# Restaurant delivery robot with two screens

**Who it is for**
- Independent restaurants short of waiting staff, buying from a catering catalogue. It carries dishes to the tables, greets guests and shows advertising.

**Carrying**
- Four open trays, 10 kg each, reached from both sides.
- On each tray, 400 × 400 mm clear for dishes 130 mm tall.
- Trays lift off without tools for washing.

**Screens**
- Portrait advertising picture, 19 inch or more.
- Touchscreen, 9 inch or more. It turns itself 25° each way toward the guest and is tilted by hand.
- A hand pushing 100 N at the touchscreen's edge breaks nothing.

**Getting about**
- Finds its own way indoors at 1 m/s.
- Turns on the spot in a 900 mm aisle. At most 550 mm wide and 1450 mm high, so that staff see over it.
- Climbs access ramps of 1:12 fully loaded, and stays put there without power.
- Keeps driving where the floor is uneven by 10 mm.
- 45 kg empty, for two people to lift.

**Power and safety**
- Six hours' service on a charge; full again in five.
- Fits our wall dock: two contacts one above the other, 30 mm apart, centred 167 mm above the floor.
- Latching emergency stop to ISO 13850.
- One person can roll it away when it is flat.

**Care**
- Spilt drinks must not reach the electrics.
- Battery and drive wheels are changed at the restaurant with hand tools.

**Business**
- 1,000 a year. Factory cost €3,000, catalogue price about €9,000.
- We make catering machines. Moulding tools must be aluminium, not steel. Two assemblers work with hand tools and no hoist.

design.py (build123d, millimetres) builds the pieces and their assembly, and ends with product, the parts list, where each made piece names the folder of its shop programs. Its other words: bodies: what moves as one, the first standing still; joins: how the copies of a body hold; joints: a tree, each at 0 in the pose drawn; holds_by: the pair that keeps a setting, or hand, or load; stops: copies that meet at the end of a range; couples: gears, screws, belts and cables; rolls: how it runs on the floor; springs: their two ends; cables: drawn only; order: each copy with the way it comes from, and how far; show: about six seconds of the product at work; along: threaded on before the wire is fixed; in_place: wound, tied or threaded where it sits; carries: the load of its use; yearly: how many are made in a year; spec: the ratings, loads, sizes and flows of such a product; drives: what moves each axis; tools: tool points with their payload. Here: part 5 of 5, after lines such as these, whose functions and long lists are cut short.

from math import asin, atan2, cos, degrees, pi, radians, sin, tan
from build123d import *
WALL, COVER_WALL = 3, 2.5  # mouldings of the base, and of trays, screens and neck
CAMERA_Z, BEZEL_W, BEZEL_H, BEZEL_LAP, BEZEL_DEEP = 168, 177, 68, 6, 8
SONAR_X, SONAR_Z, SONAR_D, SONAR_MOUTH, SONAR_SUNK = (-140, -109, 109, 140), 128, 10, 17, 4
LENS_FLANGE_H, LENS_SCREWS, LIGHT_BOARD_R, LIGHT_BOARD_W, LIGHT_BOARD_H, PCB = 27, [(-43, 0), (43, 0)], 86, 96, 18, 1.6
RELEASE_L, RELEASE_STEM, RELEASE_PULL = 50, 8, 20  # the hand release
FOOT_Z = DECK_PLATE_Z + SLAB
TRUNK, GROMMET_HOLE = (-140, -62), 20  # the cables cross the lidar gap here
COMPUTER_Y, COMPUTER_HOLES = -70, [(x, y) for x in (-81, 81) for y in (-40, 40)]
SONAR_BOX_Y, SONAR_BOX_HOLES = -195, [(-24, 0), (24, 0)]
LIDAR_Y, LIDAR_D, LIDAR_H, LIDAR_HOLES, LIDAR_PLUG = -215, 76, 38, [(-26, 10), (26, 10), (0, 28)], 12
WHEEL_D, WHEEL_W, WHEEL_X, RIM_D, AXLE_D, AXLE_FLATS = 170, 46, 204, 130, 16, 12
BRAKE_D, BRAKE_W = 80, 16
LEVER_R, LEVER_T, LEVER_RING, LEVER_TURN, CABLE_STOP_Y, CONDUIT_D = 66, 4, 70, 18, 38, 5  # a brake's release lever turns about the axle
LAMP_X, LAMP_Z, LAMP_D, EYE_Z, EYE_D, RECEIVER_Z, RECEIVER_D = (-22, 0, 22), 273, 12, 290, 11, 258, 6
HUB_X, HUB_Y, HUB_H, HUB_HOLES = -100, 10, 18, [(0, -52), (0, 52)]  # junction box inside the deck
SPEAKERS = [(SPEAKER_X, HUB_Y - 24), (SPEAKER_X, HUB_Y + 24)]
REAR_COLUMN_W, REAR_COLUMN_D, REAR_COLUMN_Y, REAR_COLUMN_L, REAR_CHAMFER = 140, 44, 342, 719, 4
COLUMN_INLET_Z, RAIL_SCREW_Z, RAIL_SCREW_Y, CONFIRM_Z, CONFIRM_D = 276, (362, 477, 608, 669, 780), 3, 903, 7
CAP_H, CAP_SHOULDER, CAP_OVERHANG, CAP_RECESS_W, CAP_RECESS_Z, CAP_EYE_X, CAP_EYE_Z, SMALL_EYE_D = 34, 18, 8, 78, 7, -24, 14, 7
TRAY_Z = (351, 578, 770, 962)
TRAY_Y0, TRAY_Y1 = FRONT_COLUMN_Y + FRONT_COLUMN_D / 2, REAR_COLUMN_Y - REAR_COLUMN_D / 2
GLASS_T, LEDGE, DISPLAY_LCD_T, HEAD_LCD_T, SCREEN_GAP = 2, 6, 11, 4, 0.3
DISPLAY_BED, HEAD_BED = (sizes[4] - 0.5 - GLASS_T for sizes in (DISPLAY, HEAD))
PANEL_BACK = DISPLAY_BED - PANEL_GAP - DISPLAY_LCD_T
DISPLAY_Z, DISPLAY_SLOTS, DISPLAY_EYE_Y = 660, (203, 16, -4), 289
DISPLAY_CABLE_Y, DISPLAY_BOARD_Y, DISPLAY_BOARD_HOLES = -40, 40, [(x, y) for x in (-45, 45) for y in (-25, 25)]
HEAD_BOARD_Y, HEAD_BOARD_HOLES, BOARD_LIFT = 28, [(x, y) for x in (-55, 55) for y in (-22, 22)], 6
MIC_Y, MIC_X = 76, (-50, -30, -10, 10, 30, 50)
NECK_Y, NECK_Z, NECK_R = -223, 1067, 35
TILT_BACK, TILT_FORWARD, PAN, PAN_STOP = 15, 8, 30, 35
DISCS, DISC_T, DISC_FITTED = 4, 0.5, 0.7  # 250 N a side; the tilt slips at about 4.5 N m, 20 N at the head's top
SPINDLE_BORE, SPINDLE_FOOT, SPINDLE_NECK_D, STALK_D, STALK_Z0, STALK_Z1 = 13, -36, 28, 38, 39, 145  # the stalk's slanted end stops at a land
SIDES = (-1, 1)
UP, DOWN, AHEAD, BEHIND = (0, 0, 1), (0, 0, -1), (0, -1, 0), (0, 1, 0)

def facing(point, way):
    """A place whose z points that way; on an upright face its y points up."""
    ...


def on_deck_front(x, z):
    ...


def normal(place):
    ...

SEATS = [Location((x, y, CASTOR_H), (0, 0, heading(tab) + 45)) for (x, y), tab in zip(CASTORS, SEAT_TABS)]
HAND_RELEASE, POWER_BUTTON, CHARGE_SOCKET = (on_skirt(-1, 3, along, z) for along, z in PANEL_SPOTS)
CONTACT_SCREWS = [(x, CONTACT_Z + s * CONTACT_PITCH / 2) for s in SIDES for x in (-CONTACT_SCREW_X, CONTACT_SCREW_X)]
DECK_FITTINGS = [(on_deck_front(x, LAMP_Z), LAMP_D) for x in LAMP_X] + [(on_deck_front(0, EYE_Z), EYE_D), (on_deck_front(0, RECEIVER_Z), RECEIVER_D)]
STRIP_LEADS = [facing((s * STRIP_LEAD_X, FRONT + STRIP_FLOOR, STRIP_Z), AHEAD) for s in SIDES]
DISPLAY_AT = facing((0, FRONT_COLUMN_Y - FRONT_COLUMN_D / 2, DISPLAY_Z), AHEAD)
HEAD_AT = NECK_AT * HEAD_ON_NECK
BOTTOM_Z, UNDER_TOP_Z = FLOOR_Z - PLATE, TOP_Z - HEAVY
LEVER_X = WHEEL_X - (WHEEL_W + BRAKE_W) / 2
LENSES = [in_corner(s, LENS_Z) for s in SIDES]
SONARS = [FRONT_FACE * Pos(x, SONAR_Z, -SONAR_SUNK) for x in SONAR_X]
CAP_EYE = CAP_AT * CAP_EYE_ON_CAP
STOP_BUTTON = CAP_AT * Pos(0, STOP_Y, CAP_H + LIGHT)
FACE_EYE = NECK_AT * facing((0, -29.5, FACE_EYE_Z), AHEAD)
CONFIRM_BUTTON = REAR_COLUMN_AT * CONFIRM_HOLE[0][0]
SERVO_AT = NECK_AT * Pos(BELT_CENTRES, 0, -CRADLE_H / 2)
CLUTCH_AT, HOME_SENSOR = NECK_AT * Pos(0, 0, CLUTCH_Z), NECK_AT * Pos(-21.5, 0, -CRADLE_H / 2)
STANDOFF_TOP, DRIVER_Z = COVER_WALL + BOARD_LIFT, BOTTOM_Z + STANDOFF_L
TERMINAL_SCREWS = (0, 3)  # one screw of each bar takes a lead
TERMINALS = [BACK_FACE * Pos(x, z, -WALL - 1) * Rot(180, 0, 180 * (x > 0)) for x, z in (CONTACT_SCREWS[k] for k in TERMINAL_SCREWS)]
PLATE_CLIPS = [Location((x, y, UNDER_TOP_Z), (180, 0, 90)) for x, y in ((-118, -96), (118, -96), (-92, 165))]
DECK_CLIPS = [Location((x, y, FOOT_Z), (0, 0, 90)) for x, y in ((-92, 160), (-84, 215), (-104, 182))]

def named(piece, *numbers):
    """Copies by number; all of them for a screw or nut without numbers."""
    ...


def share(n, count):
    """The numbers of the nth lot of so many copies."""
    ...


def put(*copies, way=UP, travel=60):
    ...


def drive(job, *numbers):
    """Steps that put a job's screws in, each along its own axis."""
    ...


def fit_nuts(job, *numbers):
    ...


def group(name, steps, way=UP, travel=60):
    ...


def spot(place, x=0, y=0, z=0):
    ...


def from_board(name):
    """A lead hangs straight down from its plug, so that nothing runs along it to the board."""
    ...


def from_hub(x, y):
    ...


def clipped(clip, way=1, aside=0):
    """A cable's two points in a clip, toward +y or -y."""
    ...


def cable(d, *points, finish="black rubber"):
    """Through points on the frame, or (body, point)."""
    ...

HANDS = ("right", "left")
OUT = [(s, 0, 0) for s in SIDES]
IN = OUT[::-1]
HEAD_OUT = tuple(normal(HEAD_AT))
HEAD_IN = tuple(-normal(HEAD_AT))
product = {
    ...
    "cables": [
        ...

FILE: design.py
        *[cable(3, *from_board("brakes"), (35 + s * 40, 90, 135), (s * 100, 24, 140), (s * 128, 4, 132), (f"{hand} arm", (s * 150, 0, 116)), (f"{hand} arm", (s * (LEVER_X - BRAKE_W / 2), 0, 115))) for s, hand in zip(SIDES, HANDS)],
        # The hand release's two Bowden cables
        *[cable(CONDUIT_D, ("release knob", spot(HAND_RELEASE, 0, 2.5 * s, -RELEASE_L)), spot(HAND_RELEASE, 0, 3 * s, -RELEASE_L - 12), *way,
                *[(f"{hand} arm", (s * LEVER_X, CABLE_STOP_Y + y, WHEEL_D / 2 + LEVER_R)) for y in (20, 4, -8)], (f"{hand} brake lever", (s * LEVER_X, 6, WHEEL_D / 2 + LEVER_R)))
          for s, hand, way in zip(SIDES, HANDS, ([(-156, 166, 174), (-168, 110, 156)], [(-128, 184, 182), (-70, 198, 174), (20, 206, 168), (125, 182, 162), (168, 112, 154)]))],
        cable(5, *from_board("computer"), (56, 32, 146), (48, 14, 156), (45, 4, 178), (45, COMPUTER_Y + 55, 185)),
        cable(4, (0, LIDAR_Y + LIDAR_PLUG, UNDER_TOP_Z), (0, LIDAR_Y + LIDAR_PLUG, 192), (-5, -188, 178), (-18, -152, 183), (-20, COMPUTER_Y - 55, 185)),
        cable(4, (-45, -255, CAMERA_Z), (-70, -250, CAMERA_Z), (-70, -215, 166), (-15, -182, 158), (18, -152, 180), (20, COMPUTER_Y - 55, 185)),
        *[cable(2.5, spot(sonar, z=-12), (x * 0.95, -245, 128), (x * 0.5, -220, 122), (k, -205, 90), (k, SONAR_BOX_Y - 8, 55)) for sonar, x, k in zip(SONARS, SONAR_X, (-18, -6, 6, 18))],
        cable(4, *from_board("sonar"), (70, 30, 134), (50, -40, 125), (10, -140, 112), (0, -178, 88), (0, SONAR_BOX_Y + 12, 55)),
        *[cable(3, *from_board(f"{hand} light"), (38 + s * 30, 6, 146), (s * 100, -14, 156), (s * 116, -55, 190), *clipped(clip, -1), (s * 119, -125, 194), (s * 128, -165, 168), spot(lens, y=2, z=60), spot(lens, z=LIGHT_BOARD_R - PCB))
          for s, hand, lens, clip in zip(SIDES, HANDS, LENSES, PLATE_CLIPS)],
        *[cable(3, *from_board(name), (-40, 128, 146 + 3 * s), (-84, 142, 180), *clipped(PLATE_CLIPS[2], 1, 1.6 * s), (-104, 188, 195), *end)
          for s, name, end in zip(SIDES, ("button", "release"), ([spot(POWER_BUTTON, z=z) for z in (-65, -30)], [spot(HAND_RELEASE, 6, 0, z - RELEASE_L) for z in (-20, 0)]))],
        cable(5, *from_board("charge"), (10, 124, 140), (-70, 170, 140), spot(CHARGE_SOCKET, y=-5, z=-60), spot(CHARGE_SOCKET, z=-16)),
        *[cable(3, *from_board("dock"), (26 + x * 0.2, 140, 144), (14 + x * 0.2, 200, 146), (x * 0.3, 290, z), spot(ring, 37, 0, 14), spot(ring, 24, 0, 2.5), spot(ring, 13, 0, 2))
          for ring, (x, z) in zip(TERMINALS, (CONTACT_SCREWS[k] for k in TERMINAL_SCREWS))],
        # The three leads that cross the lidar gap hang in drip loops, and unplug under the deck's lid
        cable(4, *from_board("stop"), (-44, 8, 140), (-95, -22, 136), (-126, -40, 146), (-138.5, -55, 174), *[(TRUNK[0] + 0.5, TRUNK[1] + 5, z) for z in (195, 230, 262)], (-137, -46, 272), (-134, -28, 275), (-134, 14, 275),
              (-134, 54, 275), (-120, 90, 273), (-101, 132, 271), (-102, 150, 269), *clipped(DECK_CLIPS[2]), (-90, 240, 268), (-42, 281, 270), (-14, 298, 271), (-2, 311, 271.5), (0, TRAY_Y1, 271.5), (0, 344, 280),
              *[(2, REAR_COLUMN_Y + 8, z) for z in (320, 370, 850, 900)], spot(STOP_BUTTON, z=-60), spot(STOP_BUTTON, z=-40)),
        cable(6, *from_board("deck"), (48, 62, 132), (-50, 0, 122), (-120, -48, 128), (-141, -60, 160), *[(TRUNK[0] - 3, TRUNK[1], z) for z in (195, 230, 268)], (-134, -48, 291), (-121, -32, 296), *from_hub(-18, -30)[::-1]),
        cable(5, (-45, COMPUTER_Y - 55, 185), (-47, -140, 180), (-58, -142, 156), (-95, -118, 138), (-128, -78, 142), (-136, -63, 168), *[(TRUNK[0] + 3.5, TRUNK[1], z) for z in (195, 230, 268)], (-124, -50, 290), (-106, -33, 296),
              *from_hub(0, -30)[::-1]),
        cable(5, *from_hub(18, -32), (-76, -36, 295), (-48, -80, 292), (-3.5, -175, 274), (-3.5, -208, 275), (-4, -228, 282), (-6, -238, 320), (-3, -240, 575), (0, -241, 600), (0, -247, 614), (0, -256, 620), (0, -264, 626),
              (0, -268, 642), (0, -268, DISPLAY_Z + DISPLAY_BOARD_Y - 30)),
        cable(5, *from_hub(18, -20), (-70, -22, 295), (-38, -76, 292), (3, -175, 274), (3, -208, 275), (3, -226, 282), (3, -231, 320), (0, -231, 900), (0, -231, 965), (0, -225, 1000),
              ("head", (0, NECK_Y, NECK_Z + SPINDLE_FOOT)), ("head", (0, NECK_Y, NECK_Z + 60)), ("head", (0, NECK_Y, NECK_Z + 120)), ("head", spot(HEAD_AT, 0, 1, STANDOFF_TOP + 3))),
        cable(1, spot(DISPLAY_AT, 0, DISPLAY_BOARD_Y + 27, STANDOFF_TOP + 4), spot(DISPLAY_AT, 0, DISPLAY_BOARD_Y + 50, STANDOFF_TOP + 3.5), spot(DISPLAY_AT, 0, DISPLAY_BOARD_Y + 75, PANEL_BACK), finish="white plastic"),
        cable(1, *[("head", spot(HEAD_AT, 0, HEAD_BOARD_Y + y, z)) for y, z in ((24, STANDOFF_TOP + 4), (34, STANDOFF_TOP + 5), (44, HEAD_BED - HEAD_LCD_T))], finish="white plastic"),
        cable(2, *[("head", spot(HEAD_AT, 20, y, z)) for y, z in ((HEAD_BOARD_Y + 24, STANDOFF_TOP + 3), (MIC_Y - 12, STANDOFF_TOP + 2), (MIC_Y, COVER_WALL + 3))]),
        cable(3, *from_hub(18, -8), (-68, -6, 294), (-30, -74, 294), (4, -175, 280), (1.5, -208, 280.5), (2, -216, 280.5), (8, -224, 292), (12, -226, 330), (6, -233, 900), (4.8, -234, 962), (4.8, -234, 972), (20, -228, 995),
              ("cradle", spot(SERVO_AT, -26, 0, -35)), ("cradle", spot(SERVO_AT, -26, 0, -10))),
        cable(2, *from_hub(18, 2), (-66, 4, 294), (-26, -70, 296), (-4, -175, 280), (-2, -208, 280.5), (-2, -216, 280.5), (-9, -224, 292), (-14, -226, 330), (-6, -233, 900), (-4.8, -234, 962), (-4.8, -234, 972), (-20, -245, 1000),
              (-30, -252, 1040), (-28, -252, 1070), (-18, -246, 1085), (-6, -242, 1087), spot(FACE_EYE, z=-7)),
        cable(2, *from_hub(18, 10), (-64, 12, 294), (-22, -66, 296), (0, -175, 270), (0, -208, 270.5), (0, -216, 271), (-14, -226, 286), (-20, -230, 330), (-4, -228, 900), (-3.4, -228, 962), (-3.4, -228, 972), (-22, -224, 1000),
              ("cradle", spot(HOME_SENSOR, -12, 0, -24)), ("cradle", spot(HOME_SENSOR, -9, 0, -9)), ("cradle", spot(HOME_SENSOR, -3, 0, -7))),
        *[cable(3, *from_hub(-18, y - HUB_Y + 4), (-128, y + 3, 293), (x + 8, y, 290), (x, y, FOOT_Z + 19)) for x, y in SPEAKERS],
        *[cable(3, *from_hub(0, -14 + 5 * s), (-100 + 8 * s, -24, 300), (-62 + 40 * s, -110, 288), (s * 108, -190, 282), (s * 126, -240, 273), spot(lead, z=-18), spot(lead)) for s, lead in zip(SIDES, STRIP_LEADS)],
        *[cable(3, *from_hub(0, 2 + 5 * k), (-109, 5 * k, 293 + k), (-110 - 2 * k, -70, 284 + 3 * k), (-104, -210, 268 + 3 * k), (-99, -254, 266 + 4 * k), (-82, -263, 265 + 4 * k), spot(place, x=-8, z=-17), spot(place, z=-10))
          for k, (place, _) in enumerate(DECK_FITTINGS)],
        cable(3, *from_hub(18, 34), (-82, 58, 293), (-86, 110, 278), *clipped(DECK_CLIPS[0], 1, -1.6), *clipped(DECK_CLIPS[1], 1, -1.6), (-72, 242, 268), (-12, 268, 274), (3, 295, COLUMN_INLET_Z), (3, TRAY_Y1, COLUMN_INLET_Z),
              (4, 338, 284), (10, REAR_COLUMN_Y, 330), (22, REAR_COLUMN_Y, 860), (36, REAR_COLUMN_Y, 895), spot(CONFIRM_BUTTON, z=-16)),
        cable(2.5, *from_hub(0, 34), (-98, 58, 293), (-94, 110, 278), *clipped(DECK_CLIPS[0], 1, 1.6), *clipped(DECK_CLIPS[1], 1, 1.6), (-75, 246, 268), (-18, 272, 274), (-3, 297, COLUMN_INLET_Z), (-3, TRAY_Y1, COLUMN_INLET_Z),
              (-3, 338, 284), (-3, REAR_COLUMN_Y + 3, 330), (CAP_EYE_X, REAR_COLUMN_Y + 5, 970), spot(CAP_EYE, y=-2, z=-18), spot(CAP_EYE, z=-7)),
    ],
    "order": [
        put("Bottom plate-1"),
        put(named("Driver standoff", 1, 2, 3, 4), way=DOWN, travel=20), put(named("Bracket pin", 1, 2), named("Diamond pin", 1, 2), travel=15), *fit_nuts("Strap"),
        *[step for n in (1, 2) for step in group(f"castor {n}", [
            put(f"Castor seat-{n}"), *fit_nuts("Corner", n), put(f"Stay-{n}"), *drive("Post screw", n), put(f"Castor plate-{n}", f"Castor fork-{n}", f"Castor wheel-{n}", way=DOWN, travel=110),
            *[put(f"Castor nut-{k}", way=normal(SEATS[n - 1] * facing((0, 0, 0), way)), travel=90) for k, way in zip(share(n, 4), (AHEAD, (-1, 1, 0), OUT[1], OUT[1]))],  # held in a spanner
            *drive("Castor screw", *share(n, 4))], travel=110)],
        *drive("Seat screw"), *fit_nuts("Seat"),
        put(named("Pivot bracket", 1, 2)), *drive("Bracket screw"), *fit_nuts("Bracket"), put(named("Stop sleeve", 1, 2)), put(named("Stop ring", 1, 2)),
        *[step for n in (1, 2) for step in (
            {"group": f"arm {n}", "steps": [
                put(f"Arm tail-{n}"), put(f"Castor plate-{n + 2}", f"Castor fork-{n + 2}", f"Castor wheel-{n + 2}", way=DOWN, travel=110),
                *[put(f"Rear castor nut-{k}", way=way, travel=40) for k, way in zip(share(n, 4), IN * 2)], *drive("Rear castor screw", *share(n, 4)),
                *group(f"bushed arm {n}", [put(f"Swing arm-{n}"), *[put(f"Bush-{k}", way=way, travel=15) for k, way in zip(share(n, 2), OUT)]], AHEAD, 120),
                *drive("Tail screw", *share(n, 2))]},
            {"put": [f"@arm {n}"], "path": [[0, 22, 0], [0, 0, 130]]},
            put(f"Pivot pin-{n}", way=OUT[n - 1], travel=50), put(f"E-clip-{n}", travel=30),
            *group(f"spring post {n}", [put(f"Spring post-{n}"), put(f"Stop ring-{n + 2}", way=DOWN, travel=80)], travel=90))],
        *drive("Rod screw"), put(named("Spring", 1, 2), travel=140),
        *group("battery strap", [put("Battery strap-1"), *fit_nuts("Hatch")], travel=90), *drive("Strap screw"), put("Battery plug-1", way=AHEAD, travel=30), *drive("Plug screw"),
        put("Motor driver-1"), *drive("Driver screw"), put("Sonar box-1"), *drive("Sonar box screw"),
        put(named("Post", *range(1, 7))), *drive("Post screw", *range(3, 9)),
        *group("top plate", [
            put("Top plate-1"), *fit_nuts("Hanger"), *fit_nuts("Side strap"), *fit_nuts("Lid"), *fit_nuts("Computer"), put(named("Long standoff", *range(1, 7)), travel=20), put("Grommet-1", travel=12),
            put(named("Cable clip", 1, 2, 3), way=DOWN, travel=15), put("Power board-1", "Computer-1", way=DOWN), *drive("Power board screw"), *drive("Computer screw"),
            *group("sensors", [put("Camera bracket-1"), put("Lidar-1"), *drive("Lidar screw"), put("Depth camera-1", way=AHEAD), *drive("Camera screw")], DOWN),
            *[step for piece, jobs, numbers in (("Side strap", ("Side plate", "Side leg"), (1, 2)), ("Seam strap", ("Seam",), (1, 2, 3, 4)), ("Seam strap", ("Lap",), (5, 6))) for k, n in enumerate(numbers, 1)
              for step in group(f"{piece} {n}", [put(f"{piece}-{n}"), *[nut for job in jobs for nut in fit_nuts(job, *share(k, 2))]], DOWN)],
            *drive("Hanger screw"), *drive("Side strap screw")], travel=180),
        *drive("Post screw", *range(9, 13)), *drive("Side leg screw"),
        *group("front shell", [
            put("Front shell-1"), put("Camera bezel-1", way=AHEAD), put("Camera window-1", way=AHEAD), put(named("Sonar", 1, 2, 3, 4), way=AHEAD, travel=20), put("Front trim-1", way=DOWN),
            *[put(f"{piece}-{n}", way=-normal(lens), travel=30) for piece in ("Corner lens", "Light board") for n, lens in enumerate(LENSES, 1)], *drive("Light board screw")], AHEAD, 150),
        *group("rear shell", [
            put("Rear shell-1"), put("Rear trim-1", way=DOWN), put("Contact block-1", way=BEHIND),
            *[step for n in (1, 2) for step in group(f"contact {n}", [put(f"Contact-{n}"), put(named("Contact standoff", 2 * n - 1, 2 * n), way=BEHIND, travel=15)], BEHIND)],
            put(named("Contact washer", 1, 2, 3, 4), way=AHEAD, travel=10), put(named("Ring terminal", 1, 2), way=AHEAD, travel=10), *drive("Contact screw"),
            *[step for piece, place in (("Power button", POWER_BUTTON), ("Charge socket", CHARGE_SOCKET))
              for step in (put(f"{piece}-1", way=normal(place)), put(f"{piece} nut-1", way=-normal(place), travel=35))],
            put("Release body-1", "Release knob-1", way=normal(HAND_RELEASE), travel=70), put("Release nut-1", way=-normal(HAND_RELEASE), travel=60)], BEHIND, 240),
        *drive("Corner screw"), *drive("Lap screw"), *drive("Seam screw"),
        *[step for n in (1, 2) for step in (*group(f"side {n}", [put(f"Side panel-{n}"), put(f"Side trim-{n}", way=DOWN)], OUT[n - 1]), put(f"Side plate-{n}", way=OUT[n - 1]))],
        *drive("Side plate screw"),
        # The wheels go in from below, the way they are changed
        *[step for n in (1, 2) for step in (put(f"Hub stator-{n}", f"Brake lever-{n}", f"Hub rotor-{n}", f"Tyre-{n}", way=DOWN, travel=150), put(f"Axle cap-{n}", way=DOWN))], *drive("Axle screw"),
        put("Lid-1"), *drive("Lid screw"), put(named("Riser", *range(1, 7))),
        *group("deck frame", [
            put("Deck plate-1"), put(named("Cable clip", 4, 5, 6), travel=15), put(named("Speaker", 1, 2), "Deck hub-1"), *drive("Speaker screw"), *drive("Hub screw"),
            *group("deck cover", [put("Deck cover-1"), put("Front seal-1", "Rear seal-1", travel=10), *[put(f"Light strip-{n}", way=OUT[n - 1], travel=130) for n in (1, 2)],
                                  put(named("Deck lamp", 1, 2, 3), "Deck camera-1", "Receiver-1", way=normal(on_deck_front(0, LAMP_Z)), travel=20)], travel=70), *drive("Deck screw"),
            *group("front column", [put("Front column-1"), put(named("Ledge", *share(1, 4)), way=BEHIND), *drive("Ledge screw", *share(1, 8)), put("Column grommet-3", way=AHEAD, travel=12)]),
            *group("rear column", [put("Rear column-1"), put(named("Ledge", *share(2, 4)), way=AHEAD), *drive("Ledge screw", *share(2, 8)), *drive("Rail screw"), put("Confirm button-1", way=OUT[1], travel=25)]),
            *drive("Column screw"), put("Column grommet-1", way=BEHIND, travel=12), put("Column grommet-2", way=AHEAD, travel=12)]),
        *drive("Riser screw"), put(named("Hole plug", *range(1, 7)), travel=15),
        *group("rear cap", [put("Rear cap-1"), put("Tray sensor-1", way=AHEAD, travel=20), put("Stop plate-1", travel=20), put("Stop body-1", "Stop head-1"),
                            put("Stop nut-1", way=DOWN, travel=50), put("Stop contacts-1", way=DOWN, travel=30)]), put(named("Cap washer", 1, 2)), *drive("Cap screw"),
        put("Yoke-1"), *drive("Yoke screw"), put("Plate grommet-1", travel=12),
        *group("cradle", [
            put("Cradle-1"), put(named("Pan stop", 1, 2), travel=20), *[put(f"Friction washer-{n}", way=OUT[n - 1], travel=10) for n in (1, 2)], put("Home sensor-1", way=DOWN, travel=15),
            put("Outer ring-1", "Inner ring-1"), put("Outer spacer-1", "Inner spacer-1"), put("Outer ring-2", "Inner ring-2"), *drive("Keeper screw"),
            *group("spindle", [put("Spindle-1"), put("Collar-1", way=DOWN, travel=90), put("Pan pin-1", way=BEHIND, travel=20)], travel=70), put("Inner spacer-2", way=DOWN),
            *group("clutch", [put("Clutch hub-1"), put("Magnet-1", way=OUT[0], travel=10), *[put(f"{piece}-1", way=DOWN, travel=25) for piece in ("Clutch washer", "Spindle pulley", "Clutch spring", "Circlip", "Cable bush")]], DOWN),
            *drive("Set screw"), *group("servo", [put("Servo case-1", "Servo output-1"), put("Servo pulley-1", way=DOWN, travel=20), *drive("Pulley screw")], DOWN),
            {"put": ["Belt-1"], "in_place": "wound"},  # the loose servo tips toward the spindle to take it, and is drawn back to tension it
            put(named("Servo washer", 1, 2, 3, 4), way=DOWN, travel=20), *drive("Servo screw")], travel=80),
        *[step for n in (1, 2) for step in group(f"pivot {n}", [put(f"Pivot boss-{n}"), *[put(f"Disc spring-{k}", way=IN[n - 1], travel=20) for k in share(n, DISCS)[::-1]]], OUT[n - 1], 25)],
        *drive("Pivot screw"), put("Tilt pin-1", way=OUT[1], travel=20),
        *[step for screen, out, back, job, board, glass in (
            ("Head", HEAD_OUT, HEAD_IN, "Stalk screw", "Head computer-1", "Touch glass-1"), ("Display", AHEAD, BEHIND, "Display mount screw", "Display driver-1", "Display glass-1")) for step in (
            put(f"{screen} back-1", way=out), *([put("Microphones-1", way=out)] if screen == "Head" else []),
            *group(f"{screen} plate", [put(f"{screen} plate-1"), put(named(f"{screen} standoff", 1, 2, 3, 4), way=back, travel=12)], out), *drive(job),
            put(board, way=out), *drive(f"{screen} board screw"),
            *([put("Display panel-1", way=out), *drive("Panel screw"), put("Panel gasket-1", way=out)] if screen == "Display" else []),
            *group(f"{screen} front", [put(f"{screen} bezel-1"), put(f"{screen} tape-1", way=out), put(glass, way=out), *([put("Head panel-1", way=back)] if screen == "Head" else [])], out),
            *drive(f"{screen} case screw"))],
        put("Deck lid-1"), *drive("Deck lid screw"),
        *[step for n in range(1, 5) for step in (
            {"group": f"carrier {n}", "steps": [put(f"Carrier-{n}"), put(named("Cross arm", *share(n, 3)))]}, {"put": [f"@carrier {n}"], "path": [[0, 0, 5], [330, 0, 0]]}, put(named("Carrier screw", *share(n, 4)), travel=25),
            {"put": [f"Tray pan-{n}"], "path": [[0, 0, 22], [480, 0, 0]]}, *drive("Pan screw", *share(n, 6)))],
        {"group": "neck front", "steps": [put("Neck front-1"), put("Visor-1", way=AHEAD), put("Face camera-1", way=AHEAD, travel=20)]}, {"put": ["@neck front"], "path": [[0, 0, 0.5], [0, -80, 0]]},
        put("Neck rear-1", way=BEHIND), *drive("Cover screw"), put(named("Neck screw"), way=BEHIND, travel=70),
        *[put(f"Cheek-{n}", way=OUT[n - 1], travel=30) for n in (1, 2)], *drive("Cheek screw"),
        *[{"put": [f"Tray-{n}"], "path": [[0, 0, 15], [500, 0, 0]]} for n in range(1, 5)],
        put("Battery-1", way=BEHIND, travel=260), *group("hatch", [put("Battery hatch-1"), put("Battery pad-1", way=AHEAD)], BEHIND), *drive("Hatch screw"),
    ],
    "show": [
        {"light": True, "move": {"pan": -PAN}, "seconds": 0.8},
        {"move": {"pan": 0, **{f"castor swivel {n}": 180 for n in range(1, 5)}}, "seconds": 0.7},
        {"move": {"roll": 900}, "seconds": 2},
        {"move": {"pan": PAN, "tilt": -12}, "seconds": 1},
        {"move": {"pan": -20}, "seconds": 1},
        {"move": {"pan": 0, "tilt": 0}, "seconds": 0.7},
    ],
    "spec": {"size": [None, None, 1300], "grams": 45000, "volts": 25.9, "watts": 65, "run_hours": 6,
             "loads": [{"joint": "pan", "newton_metres": 14}, {"joint": "tilt", "newton_metres": 22},  # a hand of 100 N at the head's edge
                       {"on": "Tray-4", "newtons": 100, "way": DOWN, "at": [220, 56, TRAY_Z[3]]}]},
}
